## Apple harvesting mobile manipulator

**What and why**
- A self-driven carrier with a robot arm and a gripper that picks apples from trained orchard rows.
- Pickers are scarce. A research group wants one machine on which to try picking methods, and will change tools and software often.

**Volume and cost**
- Two machines a year.
- A middle-priced research machine: cost counts, but less than easy repair and change.

**Picking**
- Apples 65 to 85 mm across; working load 0.5 kg at the fruit.
- Fruit centres 0.9 to 1.6 m above ground, 0.5 m beyond the wheels on one side.
- No bruising. A place within the arm's reach for two picked apples.
- Other tools: 4.4 kg at the tool face besides the picking gripper, not together with a fruit.
- Tool face to ISO 9409-1-50-4-M6.

**Driving**
- Grass alleys, slopes to 15 %, turning within the alley.
- At least 0.8 m/s; 180 mm ground clearance.
- Tows a small bin trailer: 500 N pull, with a 24 V feed.

**Size and mass**
- Without the arm, at most 1.3 m wide and 1.4 m long.
- At most 250 kg, for a van ramp.

**Power and bench use**
- Four hours on a charge; the group's chargers are 48 V.
- The arm also runs on a lab bench, from 230 V. The bench has four M8 threads on a 132 mm circle and two 8 mm dowels 120 mm apart.

**Surroundings and safety**
- 0 to 35 °C, dust, dew, a passing shower, twigs.
- Emergency stops to ISO 13850, on the machine and on the operator's hand unit, halt wheels and arm.
- Battery changed with hand tools, without lifting off other equipment.

**Maker**
- A small field-robot builder with machining, welding, sheet work and plastics printing. Foundries, moulders, forges, extruders, spring makers, gear cutters and board assemblers are within call.

The designer's answer:

## What the orchard asks of the machine

I set x toward the trees and y along the row. Four load cases size most of it:

- **Turning on grass.** At 220 kg the weight is 2,158 N. With friction 0.7 and a 640 mm wheelbase, scrubbing resists with 0.7 × 2,158 × 0.32 = 483 N m.
- **Climbing with the trailer.** Slope 320 N, rolling at 10 % 216 N, trailer 500 N: about 1,040 N.
- **Arm stretched level** with 4.4 kg at the tool face.
- **Arm in the tree** with 0.5 kg at the fruit, 280 mm beyond the tool face.

## Layout, and what loses

| Choice | Taken | Alternative and why it loses |
|---|---|---|
| Steering | Skid steering | A 540 × 180 tyre steered 30° reaches in with its rounded shoulder to x = 425 − 192 = 233; the body's side is at 240 |
| Drive | One gearmotor a side, two chains each | Four gearmotors add 2 × 7.8 kg, half of the mass margin |
| Arm's place | Axis at x = 278, near the trees | On the centreline, fruit at 1.6 m needs 871 mm from shoulder to wrist; the links give 817 |
| Grip | Suction cup amid four soft fingers | A cup alone must take the twist and side pull of the stem at one rubber lip |
| Finger drive | 12 mm air cylinders | The tool socket gives 12 V × 0.6 A = 7 W; four valves use 1.4 W, four 5 W servos would need 20 W |

With the arm at x = 278, the same fruit needs √(375² + 576²) = 687 mm, so the elbow stays bent.

## Turning without tearing the drive

The turn needs 483 / 0.85 = 568 N a side. Rolling adds 108 N, which makes 183 N m at the wheels. The gearmotor's 105 N m rated and 150 N m peak become 178 and 254 N m through 13 and 22 teeth, so a turn on the spot draws briefly on the peak. On a 15 % slope half of the 320 N adds 43 N m, which makes 226 N m; a peak of 130 N m would give only 220. At a wheelbase of 800 mm the turn on the slope would need 264 N m. The two sides together pull 2 × 178 / 0.27 = 1,320 N before chain losses, against 1,040 N. At 60 rpm the motor drives the machine at 1.0 m/s.

Scrubbing also bends the 25 mm half axles. At the inner end of the hub's key seat, the weakest section, wheel load gives 540 N × 65 mm = 35 N m and side force 378 N × 270 mm = 102 N m: about 110 MPa in C45. Fatigue is still to be worked out before release, with the seat's notch and the higher wheel loads of rough ground; if it fails, the axles must be thicker. Each axle has two flange bearings. A rider in a slotted plate takes up each chain's wear.

## An arm from two joint sizes

Three large joints carry base, shoulder and elbow; three small ones form the wrist. Each has a frameless motor, a hollow 101:1 strain wave gear with a crossed roller bearing, a brake, two encoders and a drive board. Leads run through the hollow axes.

| | Needed | Available, rated / peak |
|---|---|---|
| Shoulder, 4.4 kg at full stretch | arm about 59, gripper 9, load 4.4 × 9.81 × 0.94 = 41: 109 N m | 108 / 150 N m |
| Shoulder, one fruit | 59 + 9 + 6 = 74 N m | 108 / 150 N m |
| Wrist 1, 4.4 kg | about 9 N m | 11 / 28 N m |
| Each finger's rod | sized by grip | 45 / 52 N |

The arm's 59 N m rests on estimated masses: 4 kg at 0.43 m, 3.6 kg at 0.84 m and 2.9 kg at 0.45 m. The large motor gives 1.6 × 101 = 162 N m before losses, so the 108 N m leaves a third for them. At the fruit, 4.4 kg would put 16 N m on wrist 1; hence the separate 0.5 kg limit.

The 86 × 3 upper tube sees only 7 MPa at 109 N m; its diameter serves stiffness. Links couple by spigots. Four 4 mm dowels at 50 mm radius carry a large joint's peak torque, 750 N each, and radial screws hold the coupling shut.

## Holding an apple

The cup touches the fruit while the fingers close round it. Air shuts each finger and a spring opens it, so lost pressure releases the fruit. A rod's 45 N on a 16 mm crank gives 8 N at mid-finger, 86 mm from its pivot. Two skins joined by ribs let the finger wrap round the fruit. The 32 mm cup at 0.7 bar could hold 56 N if its whole lip sealed; one fruit weighs 5 N.

A padded scoop beside the pedestal takes two apples.

## Power, leads and hoses

The 48 V, 50 Ah battery stores 2,400 Wh. I expect a mean draw of 500 W: 2,000 Wh in four hours. An inverter feeds the arm's cabinet with 230 V, so that the cabinet can also run from a bench socket. The safety relay stays in the carrier, so a second one comes with each machine for the bench, boxed with a 24 V supply and a reset button. Its leads take the place of the carrier's at the safety controller's terminals. The bench needs its own air and vacuum.

Pressure and vacuum reach the gripper through a 4 mm and a 6 mm line. Three ties hold them to the arm, with free loops between. This limits each axis to half a turn either way.

## Pieces for two machines a year

| Pieces | Material | Process and what it asks |
|---|---|---|
| Tub, side plates, hitch plates | mild steel S235 | Laser, bend, weld, coat; flat blanks |
| Cabinet, switch panel | steel DC01 | Laser and bend; folded edges stiffen thin sheet |
| Tray, deck, battery straps | aluminium 5052-H32 | Laser and bend; threads tapped in 5 mm sheet |
| Rails, beams, pedestal | aluminium 6063-T6 | Sawn T-slot profile; cross holes, and end threads in the pedestal |
| Joint housings, elbow | aluminium A356 | Sand cast with cores; a housing's gear, stator and bearing seats are bored in one set-up |
| Flanges, foot, wheel hubs | aluminium 6061-T6 | Turned, then drilled |
| Half axles, rotor hubs | steel C45 | Turned; running seats ground |
| Caps, scoop, vents, gripper shells | PA12 | Nylon powder printing; no tool |
| Fingers | TPU | Moulded in a two-part aluminium tool; draft and a flat parting plane |
| Cover | fabric | Formed and sewn, strapped to hoops |

Motors, gears, bearings, tyres, rims, chains, cylinders, valves, power units and sensors are bought. The finger tool is dear for eight fingers a year. I accept it for dense skins without printed layers.

## Building it and getting back in

1. Weld and coat the chassis; fit motors, axles, chains and wheels.
2. Fit hitch, switch panel and power tray; lay the deck.
3. Mount beams, deck lid, pedestal, sensor post, cover and cabinet.
4. Build each joint aside and couple the arm from the foot outward. Each cap goes on once its joint is coupled at both ends and its leads are plugged in.
5. Mount the gripper's adapter, stretch the rubber band over its windows and mount the gripper, then slide in the battery.

The battery leaves through a hatch in the end wall, after four M6 screws and its terminals. Two floor hatches reach motors and chains.

## Check against the brief

- **Fruit position:** met by the links, with 687 of 817 mm at the highest fruit and 395 mm at the lowest; the slack of the air loops is to be tested.
- **0.5 kg at the fruit:** met by calculation, 74 of 108 N m at the shoulder.
- **4.4 kg at the tool face:** missed as a continuous load at full stretch, by about 1 N m; within peak torque, and within the rating once the arm is drawn in. So the controller holds such a tool within 0.90 m of the shoulder's axis, which makes 107 N m and costs 40 mm of reach. With 1 N m to spare on estimated masses, the arm is weighed before such a tool goes on, and the limit drawn in further if the arm is heavier. The buyer has yet to be asked whether the shorter reach will do; if not, the shoulder needs a larger gear.
- **Fruit size, bruising, cup seal:** to be tested.
- **Two apples:** met; 170 mm of fruit in a 200 mm pan, with the wrist 187 of 817 mm from the shoulder.
- **Tool face, bench pattern, 230 V:** met; four M6 on 50 mm round a 31.5 mm recess, and in the foot four 8.5 mm holes on 132 mm and two dowel holes 120 mm apart. On the bench the hand unit's button works through the boxed relay, without which it would be dead; compliance to be tested.
- **Speed:** met, 1.0 m/s.
- **Slope with trailer:** motor torque met by calculation. The tyres need a friction of (320 + 500) / 2,134 = 0.38, to be tested on wet grass; if they slip, tyres with deeper lugs are needed.
- **Turning in the alley:** within peak torque without the trailer, with 183 N m on the level and 226 N m on a 15 % slope against 254 N m; to be tested. The gearmotor's maker has to confirm that this peak goes with the drawn case and 7.8 kg. With the trailer's 500 N the slope's turn takes 226 + 68 = 294 N m: missed, until gearmotors with over 174 N m peak are fitted. The tyres sweep a circle 1.52 m across; the alley's width is to be asked.
- **Trailer feed:** met; 24 V, fused at 2 A.
- **Clearance:** met, nearly 199 mm under the hatch screws.
- **Size:** met; under 1,160 mm wide over scoop and pendant cable, 1,256 mm long over tyres and camera.
- **Mass:** 220 kg estimated; to be weighed.
- **Four hours:** to be tested.
- **48 V charging:** met, by a socket on the switch panel.
- **Stops:** both lie in series on a two-channel relay that drops wheel and arm power; compliance to be tested.
- **Battery change:** met; the 330 × 135 mm case slides out through a 370 × 144 mm opening.
- **Weather:** to be tested, once the closed joints' heat at 35 °C is worked out. The valve board is the weak spot, since open line windows in the gripper would let rain in to it. A rubber band with slits for the lines covers them, and the board is to be lacquered, all but its sockets.
- **Twigs:** missed; the cover shields the deck, but the air loops can catch. Both lines must run in one smooth sleeve, with an elastic cord to draw in each loop between the ties. Where the cords are held, and how long they must be to allow each axis its half turn, is to be worked out; the cords' pull on the arm is to be tested.
- **Cost:** not costed.

My other trade-offs: skid steering scuffs turf, chains need setting, and the joints have no hard stops, so the controller must guard the air lines. That stays open until its axis limits are programmed and proven.

The model that follows still lacks:

- **Due before picking trials:** hose sleeve and its cords.
- **Due before turning with the trailer on slopes:** gearmotors with over 174 N m peak.

design.py (build123d, millimetres) builds the pieces and their assembly, and ends with product, the parts list, where each made piece names the folder of its shop programs. Its other words: bodies: what moves as one, the first standing still; joins: how the copies of a body hold; joints: a tree, each at 0 in the pose drawn; stops: copies that meet at the end of a range; loops: pins that close a linkage; couples: gears, screws, belts and cables; rolls: how it runs on the floor; cables: drawn only; order: each copy with the way it comes from, and how far; show: about six seconds of the product at work; along: threaded on before the wire is fixed; yearly: how many are made in a year; spec: the ratings, loads, sizes and flows of such a product; drives: what moves each axis; tools: tool points with their payload; tolerances: datums, sizes and fits that matter, by piece. Part 1 of 5:

FILE: design.py
"""Apple harvesting mobile manipulator: a skid-steered carrier, a six-axis arm with its cabinet, and a four-finger suction gripper."""

from collections import defaultdict
from math import asin, atan2, cos, degrees, hypot, pi, radians, sin, sqrt, tan
from types import SimpleNamespace as Sizes

from build123d import *


UP, DOWN, RIGHT, LEFT, FAR, NEAR = (0, 0, 1), (0, 0, -1), (1, 0, 0), (-1, 0, 0), (0, 1, 0), (0, -1, 0)
CUT = Mode.SUBTRACT
LEAD_IN = 0.5  # chamfer on seats, spigots and bores
SLIP = 0.08  # comes off a spigot's diameter
PRESS = 0.03  # goes onto a pressed shaft's diameter
BOND = 0.04  # play in a seat that retaining compound fills
STRETCH = 1.2  # comes off the bore of a rubber ring

# ---------------------------------------------------------------- standard sizes

PITCH = {2: 0.4, 3: 0.5, 4: 0.7, 5: 0.8, 6: 1, 8: 1.25, 10: 1.5, 12: 1.75, 16: 2}  # ISO 261
TAP_DRILL = {2: 1.6, 3: 2.5, 4: 3.3, 5: 4.2, 6: 5, 8: 6.8, 10: 8.5, 12: 10.2}
CLEARANCE = {2: 2.4, 3: 3.4, 4: 4.5, 5: 5.5, 6: 6.6, 8: 9, 10: 11, 12: 13.5, 16: 17.5}  # ISO 273
CAP_HEAD = {2: (3.8, 1.5), 3: (5.5, 2.5), 4: (7, 3), 5: (8.5, 4), 6: (10, 5), 8: (13, 6)}  # ISO 4762: head, key
BUTTON_HEAD = {3: (5.7, 1.65, 2), 4: (7.6, 2.2, 2.5), 6: (10.5, 3.3, 4)}  # ISO 7380: head, height, key
HEX_HEAD = {10: (16, 6.4), 12: (18, 7.5)}  # ISO 4017: across flats, height
LOCK_NUT = {3: (5.5, 2.4, 4), 4: (7, 3.2, 5), 6: (10, 5.2, 7), 8: (13, 6.8, 9.2), 10: (16, 8.4, 11.4), 16: (24, 14.8, 19.6)}  # across flats, hexagon, overall
WASHER = {6: (12, 6.4, 1.6), 8: (24, 8.4, 2), 10: (20, 10.5, 2), 12: (24, 13, 2.5)}  # ISO 7089, M8 to ISO 7093: outside, bore, thickness
CLINCH_NUT = {4: (5.4, 7.9, 2), 6: (8.75, 11.1, 4)}  # hole, body, height
PAN_HEAD = {2.9: (5.5, 2.4), 3.5: (6.6, 2.9)}  # tapping screws: head, height
PILOT = {2.9: 2.3, 3.5: 2.8}  # their holes in PA12


# ---------------------------------------------------------------- features


def polar(r, angle, z=0):
    return r * cos(radians(angle)), r * sin(radians(angle)), z


def around(count, first=0):
    return [first + 360 * k / count for k in range(count)]


def corners(dx, dy):
    return [(x, y) for x in (-dx, dx) for y in (-dy, dy)]


def chamfered(profile):
    """A profile's points; one written (r, z, c) becomes the two ends of a chamfer c."""
    points = []
    for k, (r, z, *c) in enumerate(profile):
        for other in (profile[k - 1], profile[(k + 1) % len(profile)]) if c else ():
            run = hypot(other[0] - r, other[1] - z)
            points.append((r + (other[0] - r) * c[0] / run, z + (other[1] - z) * c[0] / run))
        points += [] if c else [(r, z)]
    return points


def turned(profile, at=Location(), mode=Mode.ADD):
    """Revolves a profile of (radius, z) about z."""
    with BuildSketch(Plane.XZ) as section:
        Polygon(*chamfered(profile), align=None)
    add(at * Solid.revolve(section.sketch.face(), 360, Axis.Z), mode=mode)


def ring(outer, inner, z0, z1, at=Location(), mode=Mode.ADD):
    turned([(inner / 2, z0), (outer / 2, z0), (outer / 2, z1), (inner / 2, z1)], at, mode)


def disc(d, z0, z1, at=Location(), mode=Mode.ADD):
    with Locations(at * Pos(0, 0, (z0 + z1) / 2)):
        Cylinder(d / 2, abs(z1 - z0), mode=mode)


def block(x, y, z, radius=0, at=Location(), mode=Mode.ADD):
    """A block between the limits x, y and z, with its upright edges rounded."""
    with BuildSketch(Plane(at * Pos(sum(x) / 2, sum(y) / 2, min(z)))) as plan:
        size = abs(x[1] - x[0]), abs(y[1] - y[0])
        RectangleRounded(*size, radius) if radius else Rectangle(*size)
    extrude(plan.sketch, abs(z[1] - z[0]), mode=mode)


def hexagon(flats, z0, z1, at=Location(), mode=Mode.ADD):
    with BuildSketch(Plane(at * Pos(0, 0, z0))) as plan:
        RegularPolygon(flats / 2, 6, major_radius=False)
    extrude(plan.sketch, z1 - z0, mode=mode)


def prism(points, plane, start, end, radius=0, mode=Mode.ADD):
    """An outline on a plane, from start to end along its normal."""
    with BuildSketch(plane.offset(start)) as outline:
        Polygon(*points, align=None)
        if radius:
            fillet(outline.vertices(), radius)
    extrude(outline.sketch, end - start, dir=plane.z_dir, mode=mode)


def folded(line, thickness, plane, start, end, radius=None):
    """Sheet bent along a line (the middle of the sheet) on a plane, from start to end along its normal."""
    radius = radius or thickness
    points = [Vector(p) for p in line]
    ways = [(b - a).normalized() for a, b in zip(points, points[1:])]
    bends = list(zip(points, ways[:1] + ways, ways + ways[-1:]))
    sides = [[p + Vector(-(a + b).Y, (a + b).X) * side * thickness / 2 / (1 + a.dot(b)) for p, a, b in bends] for side in (1, -1)]
    with BuildSketch(plane.offset(start)) as section:
        Polygon(*[(p.X, p.Y) for p in sides[0] + sides[1][::-1]], align=None)
        for (_, a, b), left, right in list(zip(bends, *sides))[1:-1]:
            inner, outer = (left, right) if a.cross(b).Z > 0 else (right, left)
            fillet(section.vertices().sort_by_distance(inner)[0], radius)
            fillet(section.vertices().sort_by_distance(outer)[0], radius + thickness)
    extrude(section.sketch, end - start, dir=plane.z_dir)


def hole(at, along, d, depth, tap=0, thread=0, seat=None, ream=False, blind=False):
    """A drilled hole; tap and thread are its thread's size and depth, seat a counterbore's diameter and depth."""
    return Sizes(at=Vector(at), along=Vector(along).normalized(), d=d, depth=depth, tap=tap, thread=thread, seat=seat, ream=ream, blind=blind)


def plain(at, along, size, depth, sunk=0):
    return hole(at, along, CLEARANCE[size], depth, seat=(CAP_HEAD[size][0] + 0.5, sunk) if sunk else None)


def tapped(at, along, size, thread, blind=False):
    return hole(at, along, TAP_DRILL[size], thread + blind * 2 * PITCH[size], size, thread, blind=blind)


def drill(holes, lead=0):
    """Cuts the holes; lead starts them that far outside a curved face."""
    cutters = []
    for h in holes:
        steps = [(h.d, h.depth)] + [(h.tap, h.thread)] * bool(h.tap) + [h.seat] * bool(h.seat)
        cutters += [Solid.make_cylinder(d / 2, depth + lead, Plane(h.at - h.along * lead, z_dir=h.along)) for d, depth in steps]
    add(cutters, mode=CUT)


def seat_of(h, sunk=None):
    """Where the screw of a hole sits: origin under its head, z outward."""
    return Plane(h.at + h.along * (sunk if sunk is not None else h.seat[1] if h.seat else 0), z_dir=-h.along).location


# ---------------------------------------------------------------- standard parts


def shank(d, length):
    turned([(0, -length), (d / 2, -length, 0.1 * d), (d / 2, 0), (0, 0)])


def make_cap_screw(d, length):
    head, key = CAP_HEAD[d]
    with BuildPart() as part:
        shank(d, length)
        turned([(0, 0), (head / 2, 0), (head / 2, d, 0.08 * d), (0, d)])
        hexagon(key, 0.45 * d, d, mode=CUT)
    return part.part


def make_button_screw(d, length):
    head, high, key = BUTTON_HEAD[d]
    with BuildPart() as part:
        shank(d, length)
        turned([(0, 0), (head / 2, 0), (head / 2, 0.15 * high), (0.42 * head, 0.55 * high), (0.24 * head, high), (0, high)])
        hexagon(key, 0.4 * high, high, mode=CUT)
    return part.part


def make_hex_bolt(d, length):
    with BuildPart() as part:
        shank(d, length)
        hexagon(HEX_HEAD[d][0], 0, HEX_HEAD[d][1])
    return part.part


def make_tapping_screw(d, length):
    head, high = PAN_HEAD[d]
    with BuildPart() as part:
        turned([(0, -length), (0.1 * d, -length), (d / 2, 0.8 * d - length), (d / 2, 0), (head / 2, 0), (head / 2, high, 0.4 * high), (0, high)])
        for turn in (0, 90):
            block((-0.25 * head, 0.25 * head), (-0.35, 0.35), (0.4 * high, high), at=Rot(0, 0, turn), mode=CUT)
    return part.part


def make_lock_nut(d):
    flats, high, overall = LOCK_NUT[d]
    with BuildPart() as part:
        hexagon(flats, 0, high)
        disc(0.9 * flats, high, overall)
        disc(d, 0, overall, mode=CUT)
    return part.part


def make_thin_nut(d, flats, high):
    with BuildPart() as part:
        hexagon(flats, 0, high)
        disc(d, 0, high, mode=CUT)
    return part.part


def make_dowel(d, length):
    with BuildPart() as part:
        turned([(0, 0), (d / 2, 0, 0.1 * d), (d / 2, length, 0.1 * d), (0, length)])
    return part.part


def make_grooved_pin(d, length):
    return make_dowel(d + PRESS, length)


def make_standoff(d, length, stud):
    """A hexagon spacer standing on z = 0, with a stud below and a tapped hole above."""
    with BuildPart() as part:
        hexagon(1.5 * d + 1, 0, length)
        shank(d, stud)
        disc(d, length - standoff_thread(length), length, mode=CUT)
    return part.part


def standoff_thread(length):
    return min(length - 2, 10)


def make_plain_ring(outer, inner, high):
    with BuildPart() as part:
        ring(outer, inner, 0, high)
    return part.part


def make_clinch_nut(d):
    shank_d, body, high = CLINCH_NUT[d]
    with BuildPart() as part:
        disc(shank_d, -0.9, 0)
        disc(body, 0, high)
        disc(d, -0.9, high, mode=CUT)
    return part.part


WELD_STUD = 16


def make_weld_stud():
    """With the two nuts that hold a wire's eye."""
    with BuildPart() as part:
        disc(12, 0, 1)
        disc(6, 1, WELD_STUD)
        for z in (2, 8):
            hexagon(10, z, z + 5)
    return part.part


def make_set_screw(d, length):
    with BuildPart() as part:
        shank(d, length)
        hexagon(d / 2, -0.4 * length, 0, mode=CUT)
    return part.part


def make_grommet(d, wall, leads=None):
    """For a hole of d in a wall that lies below z = 0; a membrane shuts it round the leads (x, y, diameter), if they are given."""
    with BuildPart() as part:
        turned([(d / 2 - 2, -wall - 2), (d / 2, -wall - 2), (0.56 * d, -wall), (d / 2, -wall), (d / 2, 0), (d / 2 + 3, 0), (d / 2 + 3, 2, 1), (d / 2 - 2, 2)])
        if leads is not None:
            disc(d - 4, -2, 0)
            for x, y, size in leads:
                disc(size, -2, 0, Pos(x, y), CUT)
    return part.part


def make_gland():
    with BuildPart() as part:
        turned([(0, -8), (8, -8), (8, 0), (7.6, 0), (7.6, 5.5), (10.6, 5.5), (10.6, 20), (7.6, 25), (0, 25)])
        hexagon(19, 0, 3.5)
        disc(10, -8, 25, mode=CUT)
    return part.part


# ---------------------------------------------------------------- arm

SHOULDER_HEIGHT, UPPER_ARM, FOREARM = 89.2, 425, 392.25  # between the axes
WRIST_OFFSET, TOOL_OFFSET = 109.15, 82.3
RATIO = 101
SEAM = 2.5  # between a housing's end and the port that it turns against
RIM_SLANT = 11  # of the rim under the cap
GASKET, GASKET_SQUEEZED, SEAL_LIP = 3, 2, 0.35  # foam under the cap; what the seam's lip is bent by
CAP_WALL, BAND = 2.5, 1.2
BOARD = 1.6
CAP_POST, CAP_SCREW_SUNK = 10, 4
SOLENOID_ANGLE, READER_ANGLE = 120, 240  # round the axis from the port
RING_GRIP, RING_STEP, JACK = 0.02, 0.6, 2  # an encoder ring's press fit, the step that it stops on, and its jacking threads
HUB_DOWEL, HUB_DOWEL_PLAY, HUB_DOWEL_ROOM = 10, 0.1, 6  # length of an output flange's dowel; play and depth of its hole in the gear
MATED = 10  # the tallest upright socket on a drive board, with its plug in

# A joint lies along z with its output below and its cap above; its port looks along +x from the origin.
LARGE = Sizes(
    name="Large", od=120, out=65.35, side=70.5, port=114, rim=48, taper=36, neck=115, top=68, crown=6, posts=around(4, 45),
    spigot=100, spigot_length=10.5, cup=84, pocket=90, radial=(8, 4, 12), dowels=(4, 4, 12), proud=2, radial_in=4.6, collar=108.6,  # coupling
    gear=106, gear_z=(-54, -22), pilot=88, pilot_top=-17, gear_circle=96, gear_screws=(8, 4, 40),  # strain wave unit, size 25
    hub=84, hub_z=(-60, -45), hub_pilot=30, hub_circle=62, hub_screws=(8, 5, 16), web=6, dowel=4, spline=64, input=(25, 19),
    stator=(85, 53), stator_z=(-13, 9), rotor=(52, 42), land=80, shoulder=12, room=108, window=(20, 32),
    star=(62, 48, 30), star_z=(11, 13), spring=2, clip=1.5, groove=28.6, bearing=(25, 37, 7), bearing_z=19, plate_flange=5, plate_cup=68,
    solenoid=(16, 17, 8, 4), solenoid_r=29.5, lead_angle=180, lead_slot=(8, 35.5), lead_rise=49.5, encoder=40, reader=(14, 24, 8, 6), reader_screw=(3, 20),
    post_r=47.5, post=30, board=104, board_flat=42, tube=(16, 13), steady=(20, 10),
    bus=2.2, phase=2, motor_pitch=-3.5, drop=[(47, 0), (47, 34.5), (61, 28)], plug=(13, 2.6, 5), lying={"axis": 270, "port": 0, "motor": 180},  # cores of 1.5 and 1.3 mm2
    sockets={"axis": (0, 34), "port": (15, 0), "motor": (-20, 0), "axis data": (14, 32), "port data": (28, -16), "brake": polar(39, SOLENOID_ANGLE)[:2], "encoders": polar(39, READER_ANGLE)[:2]},
)
SMALL = Sizes(
    name="Small", od=76, out=48.65, side=46, port=72, rim=33, taper=26, neck=73.6, top=54, crown=5, posts=around(3, 60),
    spigot=62, spigot_length=8, cup=50, pocket=54, radial=(6, 3, 8), dowels=(3, 3, 10), proud=1.7, radial_in=3.8, collar=68,  # coupling
    gear=66, gear_z=(-39, -18), pilot=52, pilot_top=-16, gear_circle=59, gear_screws=(6, 3, 30),  # strain wave unit, size 14
    hub=50, hub_z=(-44, -34), hub_pilot=18, hub_circle=36, hub_screws=(6, 3, 12), web=5, dowel=3, spline=37, input=(13, 11),
    stator=(50, 30), stator_z=(-14, 0), rotor=(29, 22), land=47, shoulder=3, room=67, window=(12, 19),
    star=(37, 28, 18), star_z=(2, 3.5), spring=1.5, clip=1.2, groove=17, bearing=(15, 24, 5), bearing_z=9, plate_flange=4, plate_cup=40.5,
    solenoid=(10, 14, 5, 2.5), solenoid_r=17.6, lead_angle=20, lead_slot=(5, 21.25), lead_rise=30.5, encoder=24, reader=(9, 16, 6, 5), reader_screw=(2, 16),
    post_r=28.5, post=25, board=65, board_flat=26, tube=(10, 8), steady=(12, 6),
    bus=1.5, phase=1.2, motor_pitch=2.5, drop=[(29, -4), (29, 22), (40, 16.5)], plug=(8, 1, 2), lying={"axis": 0, "port": 55},  # cores of 0.5 and 0.34 mm2
    sockets={"axis": (-20, 0), "port": (17.5, -19), "motor": (21, 5), "axis data": (-2, -11), "port data": (5, -27), "brake": polar(22, SOLENOID_ANGLE)[:2], "encoders": polar(22, READER_ANGLE)[:2], "tool": (1, 28.5)},
)
for j in (LARGE, SMALL):
    j.end = SEAM - j.out
    j.socket, j.band = j.spigot_length + 1, 2 * j.radial_in
    j.plate_top = j.bearing_z + j.bearing[2] + 1
    j.board_z = j.shoulder + j.plate_flange + j.post
    j.disc_z = j.plate_top + 1.5
    j.magnet_z = j.plate_top + j.reader[2] + 1
    j.rim_plane = Plane((0, 0, j.rim), x_dir=(cos(radians(RIM_SLANT)), 0, sin(radians(RIM_SLANT))), z_dir=(-sin(radians(RIM_SLANT)), 0, cos(radians(RIM_SLANT))))
    j.port_face = Pos(j.side, 0, 0) * Rot(0, 90, 0)

FOOT, FOOT_FLANGE, FOOT_CIRCLE, FOOT_DOWEL_R = 149, 13, 132, 60  # four 8.5 holes and two 8 mm dowels
FOOT_HEIGHT = SHOULDER_HEIGHT - LARGE.out
FOOT_OUTLET, FOOT_BOOT, FOOT_CABLE = 10, 14, 7  # the outlet is a slot in the underside, so the cable lies in with both its plugs on
UPPER_TUBE, UPPER_WALL, FORE_TUBE, FORE_WALL = 86, 3, 75, 3
TUBE_FLANGE, FORE_FITTING, TUBE_SPIGOT, TUBE_PLAY = 20, 12, 18, 0.25
TUBE_PINS = (4, 4, 8)  # flush; they clock a tube while its epoxy cures
ELBOW_STEP = LARGE.out + LARGE.side + SMALL.out + SMALL.side - WRIST_OFFSET  # upper arm to forearm, along J3
ELBOW_PORT, ELBOW_END, ELBOW_WALL = ELBOW_STEP - LARGE.out, 112, 4.5
ELBOW_NECK = ELBOW_PORT - LARGE.socket - 1.5
# Sections through the bend: inner and outer point (x, z), and half the width.
ELBOW_ROWS = [((56.5, ELBOW_NECK), (-56.5, ELBOW_NECK), 56.5), ((58, 41.5), (-54, 10), 56.5), ((61, 40.5), (-32, -25), 55), ((67, 40), (12, -44), 51), ((82, 39.5), (62, -44), 45), ((ELBOW_END, 38), (ELBOW_END, -38), 38)]
UPPER_TUBE_LENGTH = UPPER_ARM - 2 * (LARGE.side + TUBE_FLANGE)
FORE_TUBE_LENGTH = FOREARM - SMALL.side - FORE_FITTING - ELBOW_END
TOOL_LENGTH = TOOL_OFFSET - SMALL.out
TOOL_FACE, TOOL_CIRCLE, TOOL_RECESS, TOOL_RECESS_DEPTH = 63, 50, 31.5, 6  # ISO 9409-1-50-4-M6
TOOL_SOCKET_Z = -18


def radial(count, r, z, first=None):
    """Points evenly round z, each with the way in toward the axis."""
    return [(polar(r, a, z), polar(-1, a)) for a in around(count, 180 / count if first is None else first)]


def moved(holes, at):
    return [Sizes(**{**vars(h), "at": (at * Pos(h.at)).position, "along": (at * Pos(h.along)).position - at.position}) for h in holes]


def port_screws(j, face=Location()):
    """Through a port's collar; the port's face is z = 0 of face."""
    count, size, _ = j.radial
    return moved([plain(at, way, size, (j.collar - j.spigot) / 2 + 1) for at, way in radial(count, j.collar / 2, -j.radial_in)], face)


def port_dowels(j, face=Location()):
    """Reamed through collar and spigot together; the dowels clock the coupling and carry its torque."""
    count, d, _ = j.dowels
    return moved([hole(at, way, d, (j.collar - j.spigot) / 2 + 1, ream=True) for at, way in radial(count, j.collar / 2, -j.radial_in, 0)], face)


def port_holes(j, face=Location()):
    return [*port_screws(j, face), *port_dowels(j, face)]


def port_profile(j, face=0):
    """From the outside over the collar, whose screws the band hides, to the socket's floor."""
    return [(j.port / 2, face - j.band), (j.collar / 2, face - j.band), (j.collar / 2, face), (j.spigot / 2, face, LEAD_IN), (j.spigot / 2, face - j.socket)]


def make_seam_band(j):
    lip, outer = 0.6, j.port / 2 + BAND
    with BuildPart() as part:
        turned([(j.collar / 2, 0), (outer, 0), (outer, j.band), (j.collar / 2, j.band), (j.collar / 2, j.band - lip), (j.port / 2, j.band - lip), (j.port / 2, lip), (j.collar / 2, lip)])
    return part.part


def make_seam_seal(j):
    """Sits on the output flange; only its lip runs on the housing's end."""
    inner, outer, body = (j.port + 1 - STRETCH) / 2, j.od / 2 - 0.3, SEAM - 0.5
    with BuildPart() as part:
        turned([(inner, 0), (outer, 0), (outer, body), (outer - 0.2, SEAM + SEAL_LIP), (outer - 0.6, SEAM + SEAL_LIP), (outer - 0.9, body), (inner, body)])
    return part.part


def spigot_holes(j, seam=0):
    (count, size, _), (dowels, d, _), wall, z = j.radial, j.dowels, (j.spigot - j.cup) / 2 + 1, seam - j.radial_in
    return [*[tapped(at, way, size, wall) for at, way in radial(count, j.spigot / 2, z)], *[hole(at, way, d, wall, ream=True) for at, way in radial(dowels, j.spigot / 2, z, 0)]]


def spigot_profile(j, seam=0):
    return [(j.cup / 2, seam - j.spigot_length, LEAD_IN), ((j.spigot - SLIP) / 2, seam - j.spigot_length, LEAD_IN), ((j.spigot - SLIP) / 2, seam)]


def skin_profile(j, wall=0):
    """The outside of housing and cap: a barrel that narrows toward its top."""
    return [(0, j.end), (j.od / 2 - wall, j.end), (j.od / 2 - wall, j.taper), (j.neck / 2 - wall, j.top - j.crown), (j.neck / 2 - 0.5 - wall, j.top - wall), (0, j.top - wall)]


def housing_profile(j):
    """The bores from the output end up: gear room, gear pilot, stator seat, land for the bearing plate, board room."""
    steps = [(j.gear + 1, j.end, j.gear_z[1]), (j.pilot, j.gear_z[1], j.pilot_top + 0.5), (j.stator[0], j.pilot_top + 0.5, j.stator_z[1]), (j.land, j.stator_z[1], j.shoulder), (j.room, j.shoulder, j.top)]
    mouths = {(j.pilot, j.gear_z[1]), (j.stator[0], j.pilot_top + 0.5), (j.land, j.shoulder)}
    return [(0, j.end), *[(d / 2, z, *[LEAD_IN] * ((d, z) in mouths)) for d, *ends in steps for z in ends], (0, j.top)]


def gear_holes(j):
    count, size, length = j.gear_screws
    thread = length - (j.gear_z[1] - j.gear_z[0]) + 1.5
    return [tapped(polar(j.gear_circle / 2, a, j.gear_z[1]), UP, size, thread, blind=True) for a in around(count, 180 / count if count == 8 else 30)]


def post_holes(j):
    return [tapped(polar(j.post_r, a, j.shoulder), DOWN, 3, 8, blind=True) for a in j.posts]


def window_hole(j):
    return hole((j.side, 0, j.window[1]), LEFT, j.window[0], j.side - j.room / 2 + 4)


def port_pocket(j):
    """The cored room behind the port, which leaves the barrel's wall standing."""
    with BuildPart() as part:
        disc(j.pocket, -j.side, -j.socket, at=j.port_face)
        disc(j.room + 6, -j.od, j.od, mode=CUT)
    return part.part


def housing_skin(j):
    with BuildPart() as part:
        turned(skin_profile(j))
        disc(j.port, -j.side, 0, at=j.port_face)
    return part.part


def housing(j):
    with BuildPart() as part:
        add(housing_skin(j))
        split(bisect_by=j.rim_plane, keep=Keep.BOTTOM)
        turned(housing_profile(j), mode=CUT)
        turned([(0, 0), (j.spigot / 2 + LEAD_IN, 0), (j.spigot / 2, -LEAD_IN), (j.spigot / 2, -j.socket), (0, -j.socket)], j.port_face, CUT)
        ring(j.port + 2, j.collar, -j.band, 0, j.port_face, CUT)
        add(port_pocket(j), mode=CUT)
        drill([window_hole(j), *gear_holes(j), *post_holes(j)])
        drill(port_holes(j, j.port_face), lead=0.2)
    return part.part


def make_large_housing():
    return housing(LARGE)


def make_small_housing():
    return housing(SMALL)


def cap(j):
    boss_foot = j.board_z + BOARD + CAP_POST
    with BuildPart() as part:
        turned(skin_profile(j))
        fillet(part.edges().sort_by(Axis.Z)[-1], j.crown - 1)
        turned([(r, z - 1 if z == j.end else z, *[2] * (r > 0 and z > j.top - j.crown)) for r, z in skin_profile(j, CAP_WALL)], mode=CUT)
        for a in j.posts:
            disc(9, boss_foot, j.top - 2, at=Pos(polar(j.post_r - 0.5, a)))
        split(bisect_by=j.rim_plane.offset(GASKET_SQUEEZED), keep=Keep.TOP)
        drill([plain(polar(j.post_r, a, j.top), DOWN, 3, j.top - boss_foot, sunk=CAP_SCREW_SUNK) for a in j.posts])
    return part.part


def make_large_cap():
    return cap(LARGE)


def make_small_cap():
    return cap(SMALL)


def gasket(j):
    """Lies on the slanted rim, with its origin where the joint's axis passes."""
    stretch = 1 / cos(radians(RIM_SLANT))
    narrowing = (j.od - j.neck) / 2 / (j.top - j.crown - j.taper)
    r = j.od / 2 - narrowing * (j.rim - j.taper)
    with BuildPart() as part:
        with BuildSketch():
            with Locations((-narrowing * r * tan(radians(RIM_SLANT)), 0)):
                Circle(r + 0.2)
            Circle(j.room / 2 * stretch - 0.5, mode=CUT)
        extrude(amount=GASKET)
    return part.part


def make_large_gasket():
    return gasket(LARGE)


def make_small_gasket():
    return gasket(SMALL)


def output_flange_profile(j):
    face, floor = j.hub_z[0], j.hub_z[0] - j.web
    rim, bore = j.port / 2 + 0.5, j.tube[0] / 2
    return [(bore, floor, LEAD_IN), (j.cup / 2, floor), *spigot_profile(j, -j.out), (rim, -j.out), (rim, j.end - 0.5), (j.spigot / 2, j.end - 0.5), (j.spigot / 2, face),
            ((j.hub_pilot - SLIP) / 2, face), ((j.hub_pilot - SLIP) / 2, face + 2.5, LEAD_IN), (bore, face + 2.5, LEAD_IN)]


def hub_angles(j):
    return around(j.hub_screws[0])


def hub_dowel(j):
    """Pressed into the bare flange with retaining compound, flush with the web's back; it slips into the gear, so no press force goes through the rollers."""
    return polar(j.hub_circle / 2, 180 / j.hub_screws[0], j.hub_z[0])


def output_flange_holes(j):
    screws = [plain(polar(j.hub_circle / 2, a, j.hub_z[0] - j.web), UP, j.hub_screws[1], j.web) for a in hub_angles(j)]
    return [*screws, hole(hub_dowel(j), DOWN, j.dowel, j.web, ream=True), *spigot_holes(j, -j.out)]


def output_flange(j):
    with BuildPart() as part:
        turned(output_flange_profile(j))
        drill(output_flange_holes(j))
    return part.part


def make_large_output_flange():
    return output_flange(LARGE)


def make_small_output_flange():
    return output_flange(SMALL)


def cable_tube_profile(j):
    """Bonded into the output flange and steadied by a bush in the rotor hub; it shields the cable from the rotor and carries the absolute encoder's ring."""
    floor, top, inner = j.hub_z[0] - j.web, j.magnet_z + j.reader[3], j.tube[1] / 2
    outer, seat = (j.tube[0] - BOND) / 2, (j.tube[0] - RING_STEP) / 2
    return [(inner, floor - 1), (j.tube[0] / 2 + 1.5, floor - 1), (j.tube[0] / 2 + 1.5, floor), (outer, floor), (outer, j.magnet_z), (seat, j.magnet_z), (seat, top, 0.3), (inner, top)]


def make_large_cable_tube():
    with BuildPart() as part:
        turned(cable_tube_profile(LARGE))
    return part.part


def make_small_cable_tube():
    with BuildPart() as part:
        turned(cable_tube_profile(SMALL))
    return part.part


RING_FIT, RING_PLAY = 0.01, 0.02  # a bearing's journal is ground to k5; its outer ring is bonded in H7


def circlip_groove(j):
    """To DIN 471: outer and root diameter, and the heights of both flanks."""
    seat, clip = j.star[2] - 0.1, j.star_z[1] + j.spring
    return seat, j.groove, clip, clip + j.clip + 0.1


def rotor_hub_profile(j, groove=True, stock=0):
    """From below: collar, seat of the magnets, seat of the brake star with its circlip groove, seat of bearing and encoder disc; inside, the steady bush's seat."""
    foot, top, (seat, root, low, high) = j.stator_z[0] - 1, j.disc_z + 4, circlip_groove(j)
    magnets, star, journal, bore = j.rotor[1] / 2 - 0.03, seat / 2, (j.bearing[0] + RING_FIT) / 2 + stock, j.input[0] / 2 - stock
    notch = [(star, low), (root / 2, low), (root / 2, high), (star, high)] * groove
    bush = [(j.steady[0] / 2, top, 0.3), (j.steady[0] / 2, top - j.steady[1]), (j.input[1] / 2, top - j.steady[1])]
    return [(bore, foot, 0.3 + stock), (magnets + 2, foot), (magnets + 2, foot + 2), (magnets, foot + 2), (magnets, j.star_z[0], 0.3), (star, j.star_z[0]), *notch,
            (star, j.bearing_z, 0.3), (journal, j.bearing_z), (journal, top, 0.3 + stock), *bush, (j.input[1] / 2, j.stator_z[1] - 3), (bore, j.stator_z[1] - 3)]


def make_large_rotor_hub():
    with BuildPart() as part:
        turned(rotor_hub_profile(LARGE))
    return part.part


def make_small_rotor_hub():
    with BuildPart() as part:
        turned(rotor_hub_profile(SMALL))
    return part.part


def brake_star(j):
    """Slips under its wave spring when the solenoid's pin drops among its six teeth."""
    tip, root, bore = j.star
    with BuildPart() as part:
        with BuildSketch():
            Circle(root / 2)
            with PolarLocations(root / 2, 6, start_angle=30):
                RectangleRounded(tip - root, tip / 12, 0.8)
            Circle(bore / 2 + 0.1, mode=CUT)
        extrude(amount=j.star_z[1] - j.star_z[0])
    return part.part


def make_large_brake_star():
    return brake_star(LARGE)


def make_small_brake_star():
    return brake_star(SMALL)


def bearing_plate_profile(j):
    foot, flange, seat = j.stator_z[1] + 0.5, j.shoulder + j.plate_flange, (j.bearing[1] + RING_PLAY) / 2
    return [(j.plate_cup / 2, foot), ((j.land - SLIP) / 2, foot, LEAD_IN), ((j.land - SLIP) / 2, j.shoulder), (j.room / 2 - 0.7, j.shoulder), (j.room / 2 - 0.7, flange), (j.land / 2 + 1, flange),
            (j.land / 2 + 1, j.plate_top, LEAD_IN), (seat - 1.2, j.plate_top), (seat - 1.2, j.plate_top - 0.8), (seat, j.plate_top - 0.8), (seat, j.bearing_z, 0.3), (j.plate_cup / 2, j.bearing_z)]


def reader_place(j):
    return Rot(0, 0, READER_ANGLE) * Pos(j.encoder / 2 + 0.6 + j.reader[0] / 2, 0, j.plate_top)


def reader_screws(j):
    return [(0, side * (j.reader[1] / 2 - j.reader_screw[0] - 0.5)) for side in (-1, 1)]


def bearing_plate_holes(j):
    web = j.plate_top - j.bearing_z
    return [*[plain(polar(j.post_r, a, j.shoulder), UP, 3, j.plate_flange) for a in j.posts],
            tapped(polar(j.solenoid_r, SOLENOID_ANGLE, j.plate_top), DOWN, j.solenoid[2], web),
            *moved([tapped((x, y, 0), DOWN, j.reader_screw[0], web) for x, y in reader_screws(j)], reader_place(j))]


def bearing_plate(j):
    """The motor's leads lie in an open slot, walled off from the brake star by the plate's skirt."""
    wide, floor = j.lead_slot
    with BuildPart() as part:
        turned(bearing_plate_profile(j))
        block((floor, j.room / 2), (-wide / 2, wide / 2), (j.stator_z[1], j.plate_top), at=Rot(0, 0, j.lead_angle), mode=CUT)
        drill(bearing_plate_holes(j))
    return part.part


def make_large_bearing_plate():
    return bearing_plate(LARGE)


def make_small_bearing_plate():
    return bearing_plate(SMALL)


BOARD_NOTCH, MOTOR_NOTCH = 5, 7  # let the leads of solenoid, encoders and the large motor past the rim


def drive_board(j):
    with BuildPart() as part:
        with BuildSketch():
            Circle(j.board / 2)
            split(bisect_by=Plane.YZ.offset(j.board_flat), keep=Keep.BOTTOM)
            Circle(j.tube[1] / 2, mode=CUT)
            with Locations(*[polar(j.board / 2, a) for a in (SOLENOID_ANGLE, READER_ANGLE)]):
                Circle(BOARD_NOTCH, mode=CUT)
            if j is LARGE:
                with Locations(polar(j.board / 2, j.lead_angle)):
                    Circle(MOTOR_NOTCH, mode=CUT)
            with Locations(*[polar(j.post_r, a) for a in j.posts]):
                Circle(1.6, mode=CUT)
        extrude(amount=BOARD)
    return part.part


def make_large_drive_board():
    return drive_board(LARGE)


def make_small_drive_board():
    return drive_board(SMALL)


def make_gear_ring(j):
    """The gear unit's fixed part: circular spline and outer race of the crossed roller bearing."""
    back, face = j.gear_z
    with BuildPart() as part:
        turned([(j.hub / 2 + 0.1, back), (j.gear / 2, back), (j.gear / 2, face), ((j.pilot - SLIP) / 2, face), ((j.pilot - SLIP) / 2, j.pilot_top, LEAD_IN), (j.input[0] / 2 + 0.1, j.pilot_top),
                (j.input[0] / 2 + 0.1, face), (j.spline / 2 + 0.3, face), (j.spline / 2 + 0.3, j.hub_z[1] + 0.5), (j.hub / 2 + 0.1, j.hub_z[1] + 0.5)])
        drill([plain(h.at, DOWN, j.gear_screws[1], face - back) for h in gear_holes(j)])
    return part.part


def gear_output_holes(j):
    return [hole(polar(j.hub_circle / 2, a, j.hub_z[0]), UP, j.hub_screws[1], j.hub_screws[2] - j.web + 1.5, j.hub_screws[1], j.hub_screws[2] - j.web + 1.5) for a in hub_angles(j)]


def make_gear_output(j):
    """Inner race and flexspline cup; its bore lets an anvil through, which backs the wave generator while the rotor hub is pressed on."""
    face, top = j.hub_z
    with BuildPart() as part:
        turned([(j.hub_pilot / 2, face), (j.hub / 2, face), (j.hub / 2, top), (j.spline / 2, top), (j.spline / 2, j.gear_z[1] - 1), (j.spline / 2 - 0.8, j.gear_z[1] - 1), (j.spline / 2 - 0.8, top),
                (j.input[0] / 2 + 0.5, top), (j.input[0] / 2 + 0.5, face + 3), (j.hub_pilot / 2, face + 3)])
        drill([*gear_output_holes(j), hole(hub_dowel(j), UP, j.dowel + HUB_DOWEL_PLAY, HUB_DOWEL_ROOM)])
    return part.part


def make_wave_generator(j):
    top, end, shaft, bore = j.gear_z[1] - 1.5, j.stator_z[1] - 3, (j.input[0] + PRESS) / 2, j.input[1] / 2
    with BuildPart() as part:
        turned([(bore, top - j.spline / 8), (j.spline / 2 - 1, top - j.spline / 8), (j.spline / 2 - 1, top), (shaft, top), (shaft, end, LEAD_IN), (bore, end)])
    return part.part


def make_stator(j):
    """Laminated stack over one potted winding head."""
    (outer, inner), (z0, z1), head = j.stator, j.stator_z, 2
    with BuildPart() as part:
        turned([(inner / 2 + 2, z0), (outer / 2 - 2, z0), (outer / 2 - 2, z0 + head), (outer / 2 - 0.02, z0 + head), (outer / 2 - 0.02, z1, LEAD_IN), (inner / 2, z1), (inner / 2, z0 + head), (inner / 2 + 2, z0 + head)])
    return part.part


def make_rotor(j):
    with BuildPart() as part:
        ring(*j.rotor, j.stator_z[0] + 1, j.stator_z[1])
    return part.part


PIN_LIFT = 1  # of the brake pin over the star


def brake_stroke(j):
    return PIN_LIFT + j.star_z[1] - j.star_z[0]


def make_solenoid(j):
    d, length, nose, pin = j.solenoid
    with BuildPart() as part:
        turned([(0, 0), (d / 2, 0), (d / 2, length, 1), (0, length)])
        disc(nose, j.bearing_z - j.plate_top + 1, 0)
        disc(pin + 0.06, j.bearing_z - j.plate_top, length / 2, mode=CUT)
        disc(d / 2 + 0.1, length / 2 - brake_stroke(j), length - 2, mode=CUT)
    return part.part


def make_brake_pin(j):
    """The solenoid's plunger, drawn live: lifted clear of the star."""
    d, length, _, pin = j.solenoid
    with BuildPart() as part:
        turned([(0, j.star_z[1] + PIN_LIFT - j.plate_top), (pin / 2, j.star_z[1] + PIN_LIFT - j.plate_top, 0.3), (pin / 2, length / 2), (d / 4, length / 2), (d / 4, length - 2), (0, length - 2)])
    return part.part


BUSH_PRESS = 0.08  # a plastic bush is still tight in its steel seat at freezing point
BUSH_PLAY = 0.2  # goes onto its free bore, which closes in the seat and with heat


def make_steady_bush(j):
    """z = 0 on the rotor hub's top."""
    (outer, length), bore = j.steady, j.tube[0] + BUSH_PLAY
    with BuildPart() as part:
        turned([(bore / 2, -length, 0.4), ((outer + BUSH_PRESS) / 2, -length, 0.3), ((outer + BUSH_PRESS) / 2, 0), (bore / 2, 0)])
    return part.part


def jack_holes(j):
    """Two screws in them push an encoder ring off its seat unharmed."""
    return [hole(polar((j.bearing[0] + j.encoder) / 4, a), UP, JACK, 3) for a in around(2)]


def make_encoder_ring(j, bore_d, collar=0):
    bore = bore_d / 2
    neck = [(bore + 1.2, -collar), (bore + 1.2, 0)] * bool(collar)
    with BuildPart() as part:
        turned([(bore, -collar), *neck, (j.encoder / 2, 0), (j.encoder / 2, 3), (bore, 3)])
        drill(jack_holes(j))
    return part.part


def make_encoder_disc(j):
    """Warmed to 120 C and shrunk on the bearing's journal, so no force goes through the balls; its collar meets the inner ring."""
    return make_encoder_ring(j, j.bearing[0], j.disc_z - j.bearing_z - j.bearing[2])


def make_absolute_ring(j):
    """Pressed lightly down to the cable tube's shoulder."""
    return make_encoder_ring(j, j.tube[0] - RING_STEP - RING_GRIP)


def make_read_head(j, high):
    deep, wide = j.reader[:2]
    with BuildPart() as part:
        block((-deep / 2, deep / 2), (-wide / 2, wide / 2), (0, high), 1.5)
        drill([plain((x, y, 0), UP, j.reader_screw[0], high) for x, y in reader_screws(j)])
    return part.part


def make_bearing_ring(j, outer):
    bore, outside, width = j.bearing
    between = bore + 0.32 * (outside - bore)
    with BuildPart() as part:
        seat, race = (outside / 2, between / 2 + 0.05) if outer else (bore / 2, between / 2)
        turned([(race, 0), (seat, 0, 0.3), (seat, width, 0.3), (race, width)])
    return part.part


def make_circlip(j):
    bore = circlip_groove(j)[1]
    with BuildPart() as part:
        ring(bore + j.star[2] / 3.6, bore, 0, j.clip)
        block((0, bore), (-1, 1), (0, j.clip), mode=CUT)
    return part.part


def foot_profile():
    j = LARGE
    return [(j.cup / 2, 0), (FOOT / 2, 0, LEAD_IN), (FOOT / 2, FOOT_FLANGE, 2), (j.port / 2, FOOT_FLANGE), *port_profile(j, FOOT_HEIGHT), (j.cup / 2, FOOT_HEIGHT - j.socket)]


def foot_bolts():
    return [hole(polar(FOOT_CIRCLE / 2, a, FOOT_FLANGE), DOWN, 8.5, FOOT_FLANGE) for a in around(4, 45)]


def foot_holes():
    dowels = [hole(polar(FOOT_DOWEL_R, a), UP, 8.1, 7, blind=True) for a in (90, 270)]
    return [*foot_bolts(), *dowels, *port_holes(LARGE, Pos(0, 0, FOOT_HEIGHT))]


def make_foot():
    with BuildPart() as part:
        turned(foot_profile())
        block((0, FOOT), (-FOOT_OUTLET / 2, FOOT_OUTLET / 2), (0, FOOT_OUTLET), mode=CUT)
        drill(foot_holes())
    return part.part


BOOT_ROOT = LARGE.cup / 2 - 3


def make_foot_boot():
    """Moulded on the arm's cable and bedded in sealant in the foot's slot; its inner collar takes a pull."""
    half, along = FOOT_OUTLET / 2, Pos(0, 0, FOOT_OUTLET / 2) * Rot(0, 90, 0)
    with BuildPart() as part:
        block((BOOT_ROOT, FOOT / 2), (-half, half), (0, FOOT_OUTLET))
        block((BOOT_ROOT, BOOT_ROOT + 2), (-half - 3, half + 3), (0, FOOT_OUTLET))
        turned([(0, FOOT / 2), (half - 0.1, FOOT / 2), (FOOT_CABLE / 2 + 0.8, FOOT / 2 + FOOT_BOOT), (0, FOOT / 2 + FOOT_BOOT)], along)
        disc(FOOT_CABLE, 0, FOOT, along, CUT)
    return part.part


def tube_holes(d, wall, length):
    count, pin, _ = TUBE_PINS
    return [hole(at, way, pin, wall + 1) for z in (TUBE_SPIGOT / 2, length - TUBE_SPIGOT / 2) for at, way in radial(count, d / 2, z)]


def tube_spigot_holes(d, wall, shoulder):
    count, pin, _ = TUBE_PINS
    return [hole(at, way, pin, 7) for at, way in radial(count, (d - TUBE_PLAY) / 2 - wall, shoulder + TUBE_SPIGOT / 2)]


def make_upper_arm_tube():
    with BuildPart() as part:
        ring(UPPER_TUBE, UPPER_TUBE - 2 * UPPER_WALL, 0, UPPER_TUBE_LENGTH)
        drill(tube_holes(UPPER_TUBE, UPPER_WALL, UPPER_TUBE_LENGTH))
    return part.part


def make_forearm_tube():
    with BuildPart() as part:
        ring(FORE_TUBE, FORE_TUBE - 2 * FORE_WALL, 0, FORE_TUBE_LENGTH)
        drill(tube_holes(FORE_TUBE, FORE_WALL, FORE_TUBE_LENGTH))
    return part.part


def tube_flange_profile():
    """Flares from the upper arm's tube to a large port, whose face is z = 0."""
    j, spigot, top = LARGE, (UPPER_TUBE - TUBE_PLAY) / 2 - UPPER_WALL, TUBE_FLANGE + TUBE_SPIGOT
    return [*spigot_profile(j), (j.port / 2 + 1, 0), (j.port / 2 + 1, 4, LEAD_IN), (UPPER_TUBE / 2 + 6, 7), (UPPER_TUBE / 2 + 2, 12), (UPPER_TUBE / 2 + 1, TUBE_FLANGE), (spigot, TUBE_FLANGE),
            (spigot, top, 1), (spigot - 6, top, LEAD_IN), (spigot - 6, 14), (j.cup / 2, 3)]


def tube_flange_holes():
    return [*spigot_holes(LARGE), *tube_spigot_holes(UPPER_TUBE, UPPER_WALL, TUBE_FLANGE)]


def make_tube_flange():
    with BuildPart() as part:
        turned(tube_flange_profile())
        drill(tube_flange_holes())
    return part.part


def forearm_fitting_profile():
    j, spigot, top = SMALL, (FORE_TUBE - TUBE_PLAY) / 2 - FORE_WALL, FORE_FITTING + TUBE_SPIGOT
    return [*spigot_profile(j), (FORE_TUBE / 2 + 0.5, 0, LEAD_IN), (FORE_TUBE / 2 + 0.5, FORE_FITTING, LEAD_IN), (spigot, FORE_FITTING), (spigot, top, 1), (spigot - 6, top, LEAD_IN), (spigot - 6, 6), (j.cup / 2, 2)]


def forearm_fitting_holes():
    return [*spigot_holes(SMALL), *tube_spigot_holes(FORE_TUBE, FORE_WALL, FORE_FITTING)]


def make_forearm_fitting():
    with BuildPart() as part:
        turned(forearm_fitting_profile())
        drill(forearm_fitting_holes())
    return part.part


ELBOW_MOUTH = Pos(ELBOW_END, 0, 0) * Rot(0, 90, 0)
ELBOW_SPIGOT = FORE_TUBE - TUBE_PLAY - 2 * FORE_WALL
ELBOW_BORE, ELBOW_THROAT = ELBOW_SPIGOT - 12, LARGE.pocket


def elbow_bend(inside=False):
    """The bend's skin, or the room in it."""
    walls = [(LARGE.port - ELBOW_THROAT) / 2 - 1, ELBOW_WALL + 2, ELBOW_WALL, ELBOW_WALL, ELBOW_WALL, ELBOW_ROWS[-1][2] - ELBOW_BORE / 2 - 0.5]
    with BuildPart() as part:
        for (inner, outer, half), wall in zip(ELBOW_ROWS, walls):
            a, b = Vector(inner[0], 0, inner[1]), Vector(outer[0], 0, outer[1])
            with BuildSketch(Plane((a + b) / 2, x_dir=a - b, z_dir=(a - b).cross(Vector(NEAR)))):
                Ellipse((a - b).length / 2 - wall * inside, half - wall * inside)
        loft()
    return part.part


def elbow_holes():
    return [*port_holes(LARGE, Pos(0, 0, ELBOW_PORT)), *moved(tube_spigot_holes(FORE_TUBE, FORE_WALL, 0), ELBOW_MOUTH)]


def make_elbow():
    j = LARGE
    with BuildPart() as part:
        add(elbow_bend())
        add(elbow_bend(inside=True), mode=CUT)
        turned([(ELBOW_THROAT / 2, ELBOW_NECK), (j.port / 2, ELBOW_NECK), *port_profile(j, ELBOW_PORT), (ELBOW_THROAT / 2, ELBOW_PORT - j.socket)])
        turned([(ELBOW_BORE / 2, 0), (ELBOW_SPIGOT / 2, 0), (ELBOW_SPIGOT / 2, TUBE_SPIGOT, LEAD_IN), (ELBOW_BORE / 2, TUBE_SPIGOT)], ELBOW_MOUTH)
        drill(elbow_holes())
    return part.part


def tool_flange_profile():
    j, face = SMALL, -TOOL_LENGTH
    return [(0, face + TOOL_RECESS_DEPTH), (TOOL_RECESS / 2, face + TOOL_RECESS_DEPTH), (TOOL_RECESS / 2, face, LEAD_IN), (TOOL_FACE / 2, face, LEAD_IN), (TOOL_FACE / 2, face + 6.5), (37.5, face + 6.5, 1.5),
            (37.5, -j.socket), (j.port / 2, -j.socket), *port_profile(j), (20, -j.socket), (20, -23), (0, -23)]


def tool_flange_holes():
    face = -TOOL_LENGTH
    return [*[tapped(polar(TOOL_CIRCLE / 2, a, face), UP, 6, 10, blind=True) for a in around(4, 45)], hole(polar(TOOL_CIRCLE / 2, 90, face), UP, 6, 6.5, ream=True, blind=True),
            hole((37.5, 0, TOOL_SOCKET_Z), LEFT, 6.8, 19, 8, 19), *port_holes(SMALL)]


def make_tool_flange():
    with BuildPart() as part:
        turned(tool_flange_profile())
        drill(tool_flange_holes())
    return part.part


def make_tool_socket():
    with BuildPart() as part:
        shank(8, 7)
        hexagon(10, 0, 2)
        disc(8, 2, 7)
        disc(4, -7, 7, mode=CUT)
    return part.part


# ---------------------------------------------------------------- gripper: z = 0 on the tool face, z toward the fruit

ADAPTER, ADAPTER_LENGTH, ADAPTER_FLOOR, ADAPTER_BORE = 76, 36, 8, 66
WINDOW_BAND = (4, 35.5)  # lower and upper edge of the rubber over the adapter's windows
BODY, BODY_BORE, BODY_END = 80, 74, 160
PRINT_PLAY = 0.4
BODY_SPIGOT, PALM_THICK = 10, 10
PALM_BACK = BODY_END - PALM_THICK
BULKHEAD_Z, VALVE_BOARD_Z = (76, 80), 48
VALVE_BOARD, VALVE_BOARD_BORE, VALVE_POST_R, VALVE_POST_ANGLES = 62, 14, 26, (30, 150, 270)
VALVES, VALVES_Y, VALVES_X = (36, 16, 22), 19, (-7.5, -2.5, 2.5, 7.5)
VALVE_SOCKET = (20, 0)
FINGER_ANGLES = around(4)
CYLINDER_R, CYLINDER, CYLINDER_BORE, CYLINDER_LENGTH, CYLINDER_NOSE, ROD = 22, 15, 12, 50, 17, 5
STROKE = (-3, 7)
PIVOT_R, PIVOT_Z, PIVOT_PIN, ROD_PIN = 38, 190, 4, 3
KNUCKLE_WIDTH, EAR = 16, 4
PALM_RIM_BORE, PALM_RIM = 68, 12  # the bore leaves room for a socket on the cylinders' nuts
FINGER_ROOT, FINGER_TIP, FINGER_WIDTH, FINGER_SKIN, FINGER_RIBS = 207, 325, (26, 10), 2, 8
FINGER_BLOCK, FINGER_TANG = 226, 20  # the root ends here; its width in the bracket's socket
SOCKET_WALL, SOCKET_FLOOR, TANG_SQUEEZE, FINGER_DRAFT = 2.5, 5, 0.2, 0.6
FINGER_INSIDE, FINGER_OUTSIDE = (32, 38, 35), (52, 51, 39)  # radius at root, middle and tip
CUP, CUP_Z = 32, (214, 240)
CUP_NECK, CUP_BARB = 6, 1.5  # the stem's head holds the cup from inside


def body_screws():
    return [hole(at, way, 3.2, 4) for z in (ADAPTER_LENGTH + BODY_SPIGOT / 2, BODY_END - PALM_THICK / 2) for at, way in radial(4, BODY / 2, z)]


def adapter_screws():
    return [plain(polar(TOOL_CIRCLE / 2, a, ADAPTER_FLOOR), DOWN, 6, ADAPTER_FLOOR) for a in around(4, 45)]

def make_gripper_adapter():
    spigot, top = (BODY_BORE - PRINT_PLAY) / 2, ADAPTER_LENGTH + BODY_SPIGOT
    with BuildPart() as part:
        turned([(0, -3), (TOOL_RECESS / 2 - 0.15, -3, LEAD_IN), (TOOL_RECESS / 2 - 0.15, 0), (ADAPTER / 2, 0, 2), (ADAPTER / 2, ADAPTER_LENGTH), (spigot, ADAPTER_LENGTH), (spigot, top, 1),
                (ADAPTER_BORE / 2 - 2, top), (ADAPTER_BORE / 2 - 2, ADAPTER_LENGTH), (ADAPTER_BORE / 2, ADAPTER_LENGTH - 2), (ADAPTER_BORE / 2, ADAPTER_FLOOR), (0, ADAPTER_FLOOR)])
        for a in around(4):  # windows for the lines
            block((-11, 11), (-13, 13), (ADAPTER_BORE / 2 - 5, ADAPTER / 2), 4, Rot(0, 0, a) * Pos(0, 0, 21) * Rot(0, 90, 0), CUT)
        drill([*adapter_screws(), hole(polar(TOOL_CIRCLE / 2, 270), UP, 6.2, ADAPTER_FLOOR), *[hole(h.at, h.along, PILOT[2.9], 10) for h in body_screws()[:4]]])
    return part.part


def make_window_band():
    """Stretched over the adapter's windows; its slits run along its pull, which keeps them shut round the lead and both air lines."""
    r, z = ADAPTER / 2 + 1, 21
    with BuildPart() as part:
        ring(2 * r, ADAPTER - STRETCH, *WINDOW_BAND)
        drill([hole((r, 0, z), LEFT, 3.5, 5), *[hole((x, -r, z), FAR, d, 5) for x, d in ((0, HOSE), (-4.3, 4))]], lead=1)
        block((r - 5, r + 1), (-6, 6), (z - 0.1, z + 0.1), mode=CUT)
        block((-10, 7), (-r - 1, 5 - r), (z - 0.1, z + 0.1), mode=CUT)
    return part.part


def valve_screws():
    return [(side * (VALVES[0] / 2 - 4), VALVES_Y) for side in (-1, 1)]


def make_gripper_body():
    with BuildPart() as part:
        turned([(BODY_BORE / 2, ADAPTER_LENGTH), (BODY / 2, ADAPTER_LENGTH, 1), (BODY / 2, BODY_END, 1), (BODY_BORE / 2, BODY_END), (BODY_BORE / 2, PALM_BACK), (BODY_BORE / 2 - 2, PALM_BACK),
                (BODY_BORE / 2, PALM_BACK - 4), (BODY_BORE / 2, BULKHEAD_Z[1]), (12, BULKHEAD_Z[1]), (12, BULKHEAD_Z[0]), (BODY_BORE / 2, BULKHEAD_Z[0])])
        for a in VALVE_POST_ANGLES:
            disc(7, VALVE_BOARD_Z + BOARD, BULKHEAD_Z[0], at=Pos(polar(VALVE_POST_R, a)))
        for x, y in valve_screws():
            disc(7, BULKHEAD_Z[1], BULKHEAD_Z[1] + 6, at=Pos(x, y))
        drill([*body_screws(), *[hole(polar(VALVE_POST_R, a, VALVE_BOARD_Z + BOARD), UP, PILOT[2.9], 10) for a in VALVE_POST_ANGLES],
               *[hole((x, y, BULKHEAD_Z[0]), UP, PILOT[2.9], 10) for x, y in valve_screws()], hole((0, VALVES_Y, BULKHEAD_Z[0]), UP, 12, 4)])
    return part.part


def make_valve_island():
    length, wide, high = VALVES
    with BuildPart() as part:
        block((-length / 2, length / 2), (-wide / 2, wide / 2), (0, 8), 2)
        for x in VALVES_X:
            block((x - 2.3, x + 2.3), (-wide / 2, wide / 2), (8, high))
        drill([hole((x, 0, 0), UP, 3.2, 8) for x, _ in valve_screws()])
    return part.part


def make_valve_board():
    with BuildPart() as part:
        with BuildSketch():
            Circle(VALVE_BOARD / 2)
            Circle(VALVE_BOARD_BORE / 2, mode=CUT)
            with Locations(*[polar(VALVE_POST_R, -a) for a in VALVE_POST_ANGLES]):
                Circle(1.6, mode=CUT)
        extrude(amount=BOARD)
    return part.part


def make_palm():
    """Carries the cylinders, the cup's stem and a pair of ears for each finger; its rim braces the ears against the rods' pull."""
    ear = [(PIVOT_R - 7, BODY_END), (PIVOT_R - 3.5, BODY_END), (PIVOT_R + 6, BODY_END + 12), (PIVOT_R + 6, PIVOT_Z + 3), (PIVOT_R + 3, PIVOT_Z + 6), (PIVOT_R - 4, PIVOT_Z + 6), (PIVOT_R - 7, PIVOT_Z + 3)]
    inner, r, rim = KNUCKLE_WIDTH / 2 + 0.3, (BODY_BORE - PRINT_PLAY) / 2, BODY_END + PALM_RIM
    with BuildPart() as part:
        turned([(5.2, PALM_BACK), (r, PALM_BACK, LEAD_IN), (r, rim), (PALM_RIM_BORE / 2, rim), (PALM_RIM_BORE / 2, BODY_END), (5.2, BODY_END)])
        for a in FINGER_ANGLES:
            side = Plane(Rot(0, 0, a) * Plane.XZ.location)
            for start in (inner, -inner - EAR):
                prism(ear, side, start, start + EAR)
            drill(moved([hole((PIVOT_R, -inner - EAR, PIVOT_Z), FAR, PIVOT_PIN + 0.2, 2 * (inner + EAR)), hole((CYLINDER_R, 0, PALM_BACK), UP, 10.4, PALM_THICK)], Rot(0, 0, a)))
        drill([hole(h.at, h.along, PILOT[2.9], 12) for h in body_screws()[4:]])
    return part.part


def finger_screws():
    """Through both cheeks of the socket and the finger's root."""
    half = FINGER_TANG / 2 + SOCKET_WALL
    return [plain(((FINGER_INSIDE[0] + FINGER_OUTSIDE[0]) / 2 + x, -half, (FINGER_ROOT + FINGER_BLOCK) / 2), FAR, 3, 2 * half) for x in (-5, 5)]


def make_finger_bracket():
    """A bell crank: the rod's pin runs in its slot, and the finger's root sits in its socket."""
    front, back, half, wall = FINGER_INSIDE[0], FINGER_OUTSIDE[0], FINGER_TANG / 2, SOCKET_WALL
    crank = [(CYLINDER_R - 5, PIVOT_Z - 4.5), (PIVOT_R + 4, PIVOT_Z - 6), (back, FINGER_ROOT - 6), (back, FINGER_ROOT), (front, FINGER_ROOT), (PIVOT_R - 9, PIVOT_Z + 5), (CYLINDER_R - 5, PIVOT_Z + 4.5)]
    with BuildPart() as part:
        prism(crank, Plane.XZ, -KNUCKLE_WIDTH / 2, KNUCKLE_WIDTH / 2, 1.5)
        block((front - wall, back + wall), (-half - wall, half + wall), (FINGER_ROOT - SOCKET_FLOOR, FINGER_BLOCK), 2)
        block((front, back), (-half, half), (FINGER_ROOT, FINGER_BLOCK), mode=CUT)
        block((0, CYLINDER_R + 8), (-3.3, 3.3), (PIVOT_Z - 10, PIVOT_Z + 9), mode=CUT)
        with BuildSketch(Plane.XZ):
            with Locations((CYLINDER_R - 0.7, PIVOT_Z)):
                SlotCenterToCenter(2.4, ROD_PIN + 0.25)
            with Locations((PIVOT_R, PIVOT_Z)):
                Circle(PIVOT_PIN / 2 + 0.13)
        extrude(amount=KNUCKLE_WIDTH, both=True, mode=CUT)
        drill(finger_screws())
    return part.part


def make_finger():
    """A soft fin-ray finger: two skins joined by ribs wrap round the fruit."""
    levels, middle = (FINGER_BLOCK, (FINGER_BLOCK + FINGER_TIP) / 2, FINGER_TIP), (FINGER_ROOT + FINGER_BLOCK) / 2
    step, (root, tip), tang = (FINGER_TIP - FINGER_BLOCK - 8) / FINGER_RIBS, (w / 2 for w in FINGER_WIDTH), FINGER_TANG / 2 + TANG_SQUEEZE
    with BuildPart() as part:
        with BuildSketch(Plane.XZ) as side:
            with BuildLine():
                inside = ThreePointArc(*zip(FINGER_INSIDE, levels))
                outside = ThreePointArc(*zip(FINGER_OUTSIDE, levels))
                Line(inside @ 1, outside @ 1)
                Polyline(inside @ 0, (FINGER_INSIDE[0], FINGER_ROOT), (FINGER_OUTSIDE[0], FINGER_ROOT), outside @ 0)
            make_face()
        with BuildSketch(Plane.XZ) as cells:
            with Locations(*[(PIVOT_R, FINGER_BLOCK + step * (k + 0.5)) for k in range(FINGER_RIBS)]):
                Rectangle(60, step - FINGER_SKIN)
            with Locations((PIVOT_R, middle - 5.5), (PIVOT_R, middle + 5.5)):
                Rectangle(60, 5)
            add(offset(side.sketch_local, -FINGER_SKIN, mode=Mode.PRIVATE), mode=Mode.INTERSECT)
        extrude(side.sketch, root, both=True, taper=FINGER_DRAFT)
        extrude(cells.sketch, root, both=True, taper=-FINGER_DRAFT, mode=CUT)
        taper = [(tang, FINGER_ROOT), (tang, FINGER_BLOCK), (root, FINGER_BLOCK + 10), (root, FINGER_BLOCK + 20), (tip, FINGER_TIP - 3), (tip - 2, FINGER_TIP)]
        prism(taper + [(-y, z) for y, z in taper[::-1]], Plane.YZ, 0, 60, mode=Mode.INTERSECT)
        drill([hole(h.at, h.along, 3.2, h.depth) for h in finger_screws()])
    return part.part


PISTON_Z, PISTON = -28, 6  # from the cylinder's shoulder


def make_cylinder_barrel():
    with BuildPart() as part:
        turned([(0, -CYLINDER_LENGTH), (CYLINDER / 2, -CYLINDER_LENGTH, 1), (CYLINDER / 2, 0), (5, 0), (5, CYLINDER_NOSE, LEAD_IN), (0, CYLINDER_NOSE)])
        disc(CYLINDER_BORE, PISTON_Z + STROKE[0], PISTON_Z + PISTON + STROKE[1], mode=CUT)
        disc(ROD + 0.1, PISTON_Z, CYLINDER_NOSE, mode=CUT)
    return part.part


def make_piston_rod():
    eye = PIVOT_Z - PALM_BACK
    with BuildPart() as part:
        disc(CYLINDER_BORE - 0.1, PISTON_Z, PISTON_Z + PISTON)
        disc(ROD, PISTON_Z, eye - 2)
        disc(7, -3, 3, at=Pos(0, 0, eye) * Rot(90, 0, 0))
        drill([hole((0, -3, eye), FAR, ROD_PIN, 6)])
    return part.part
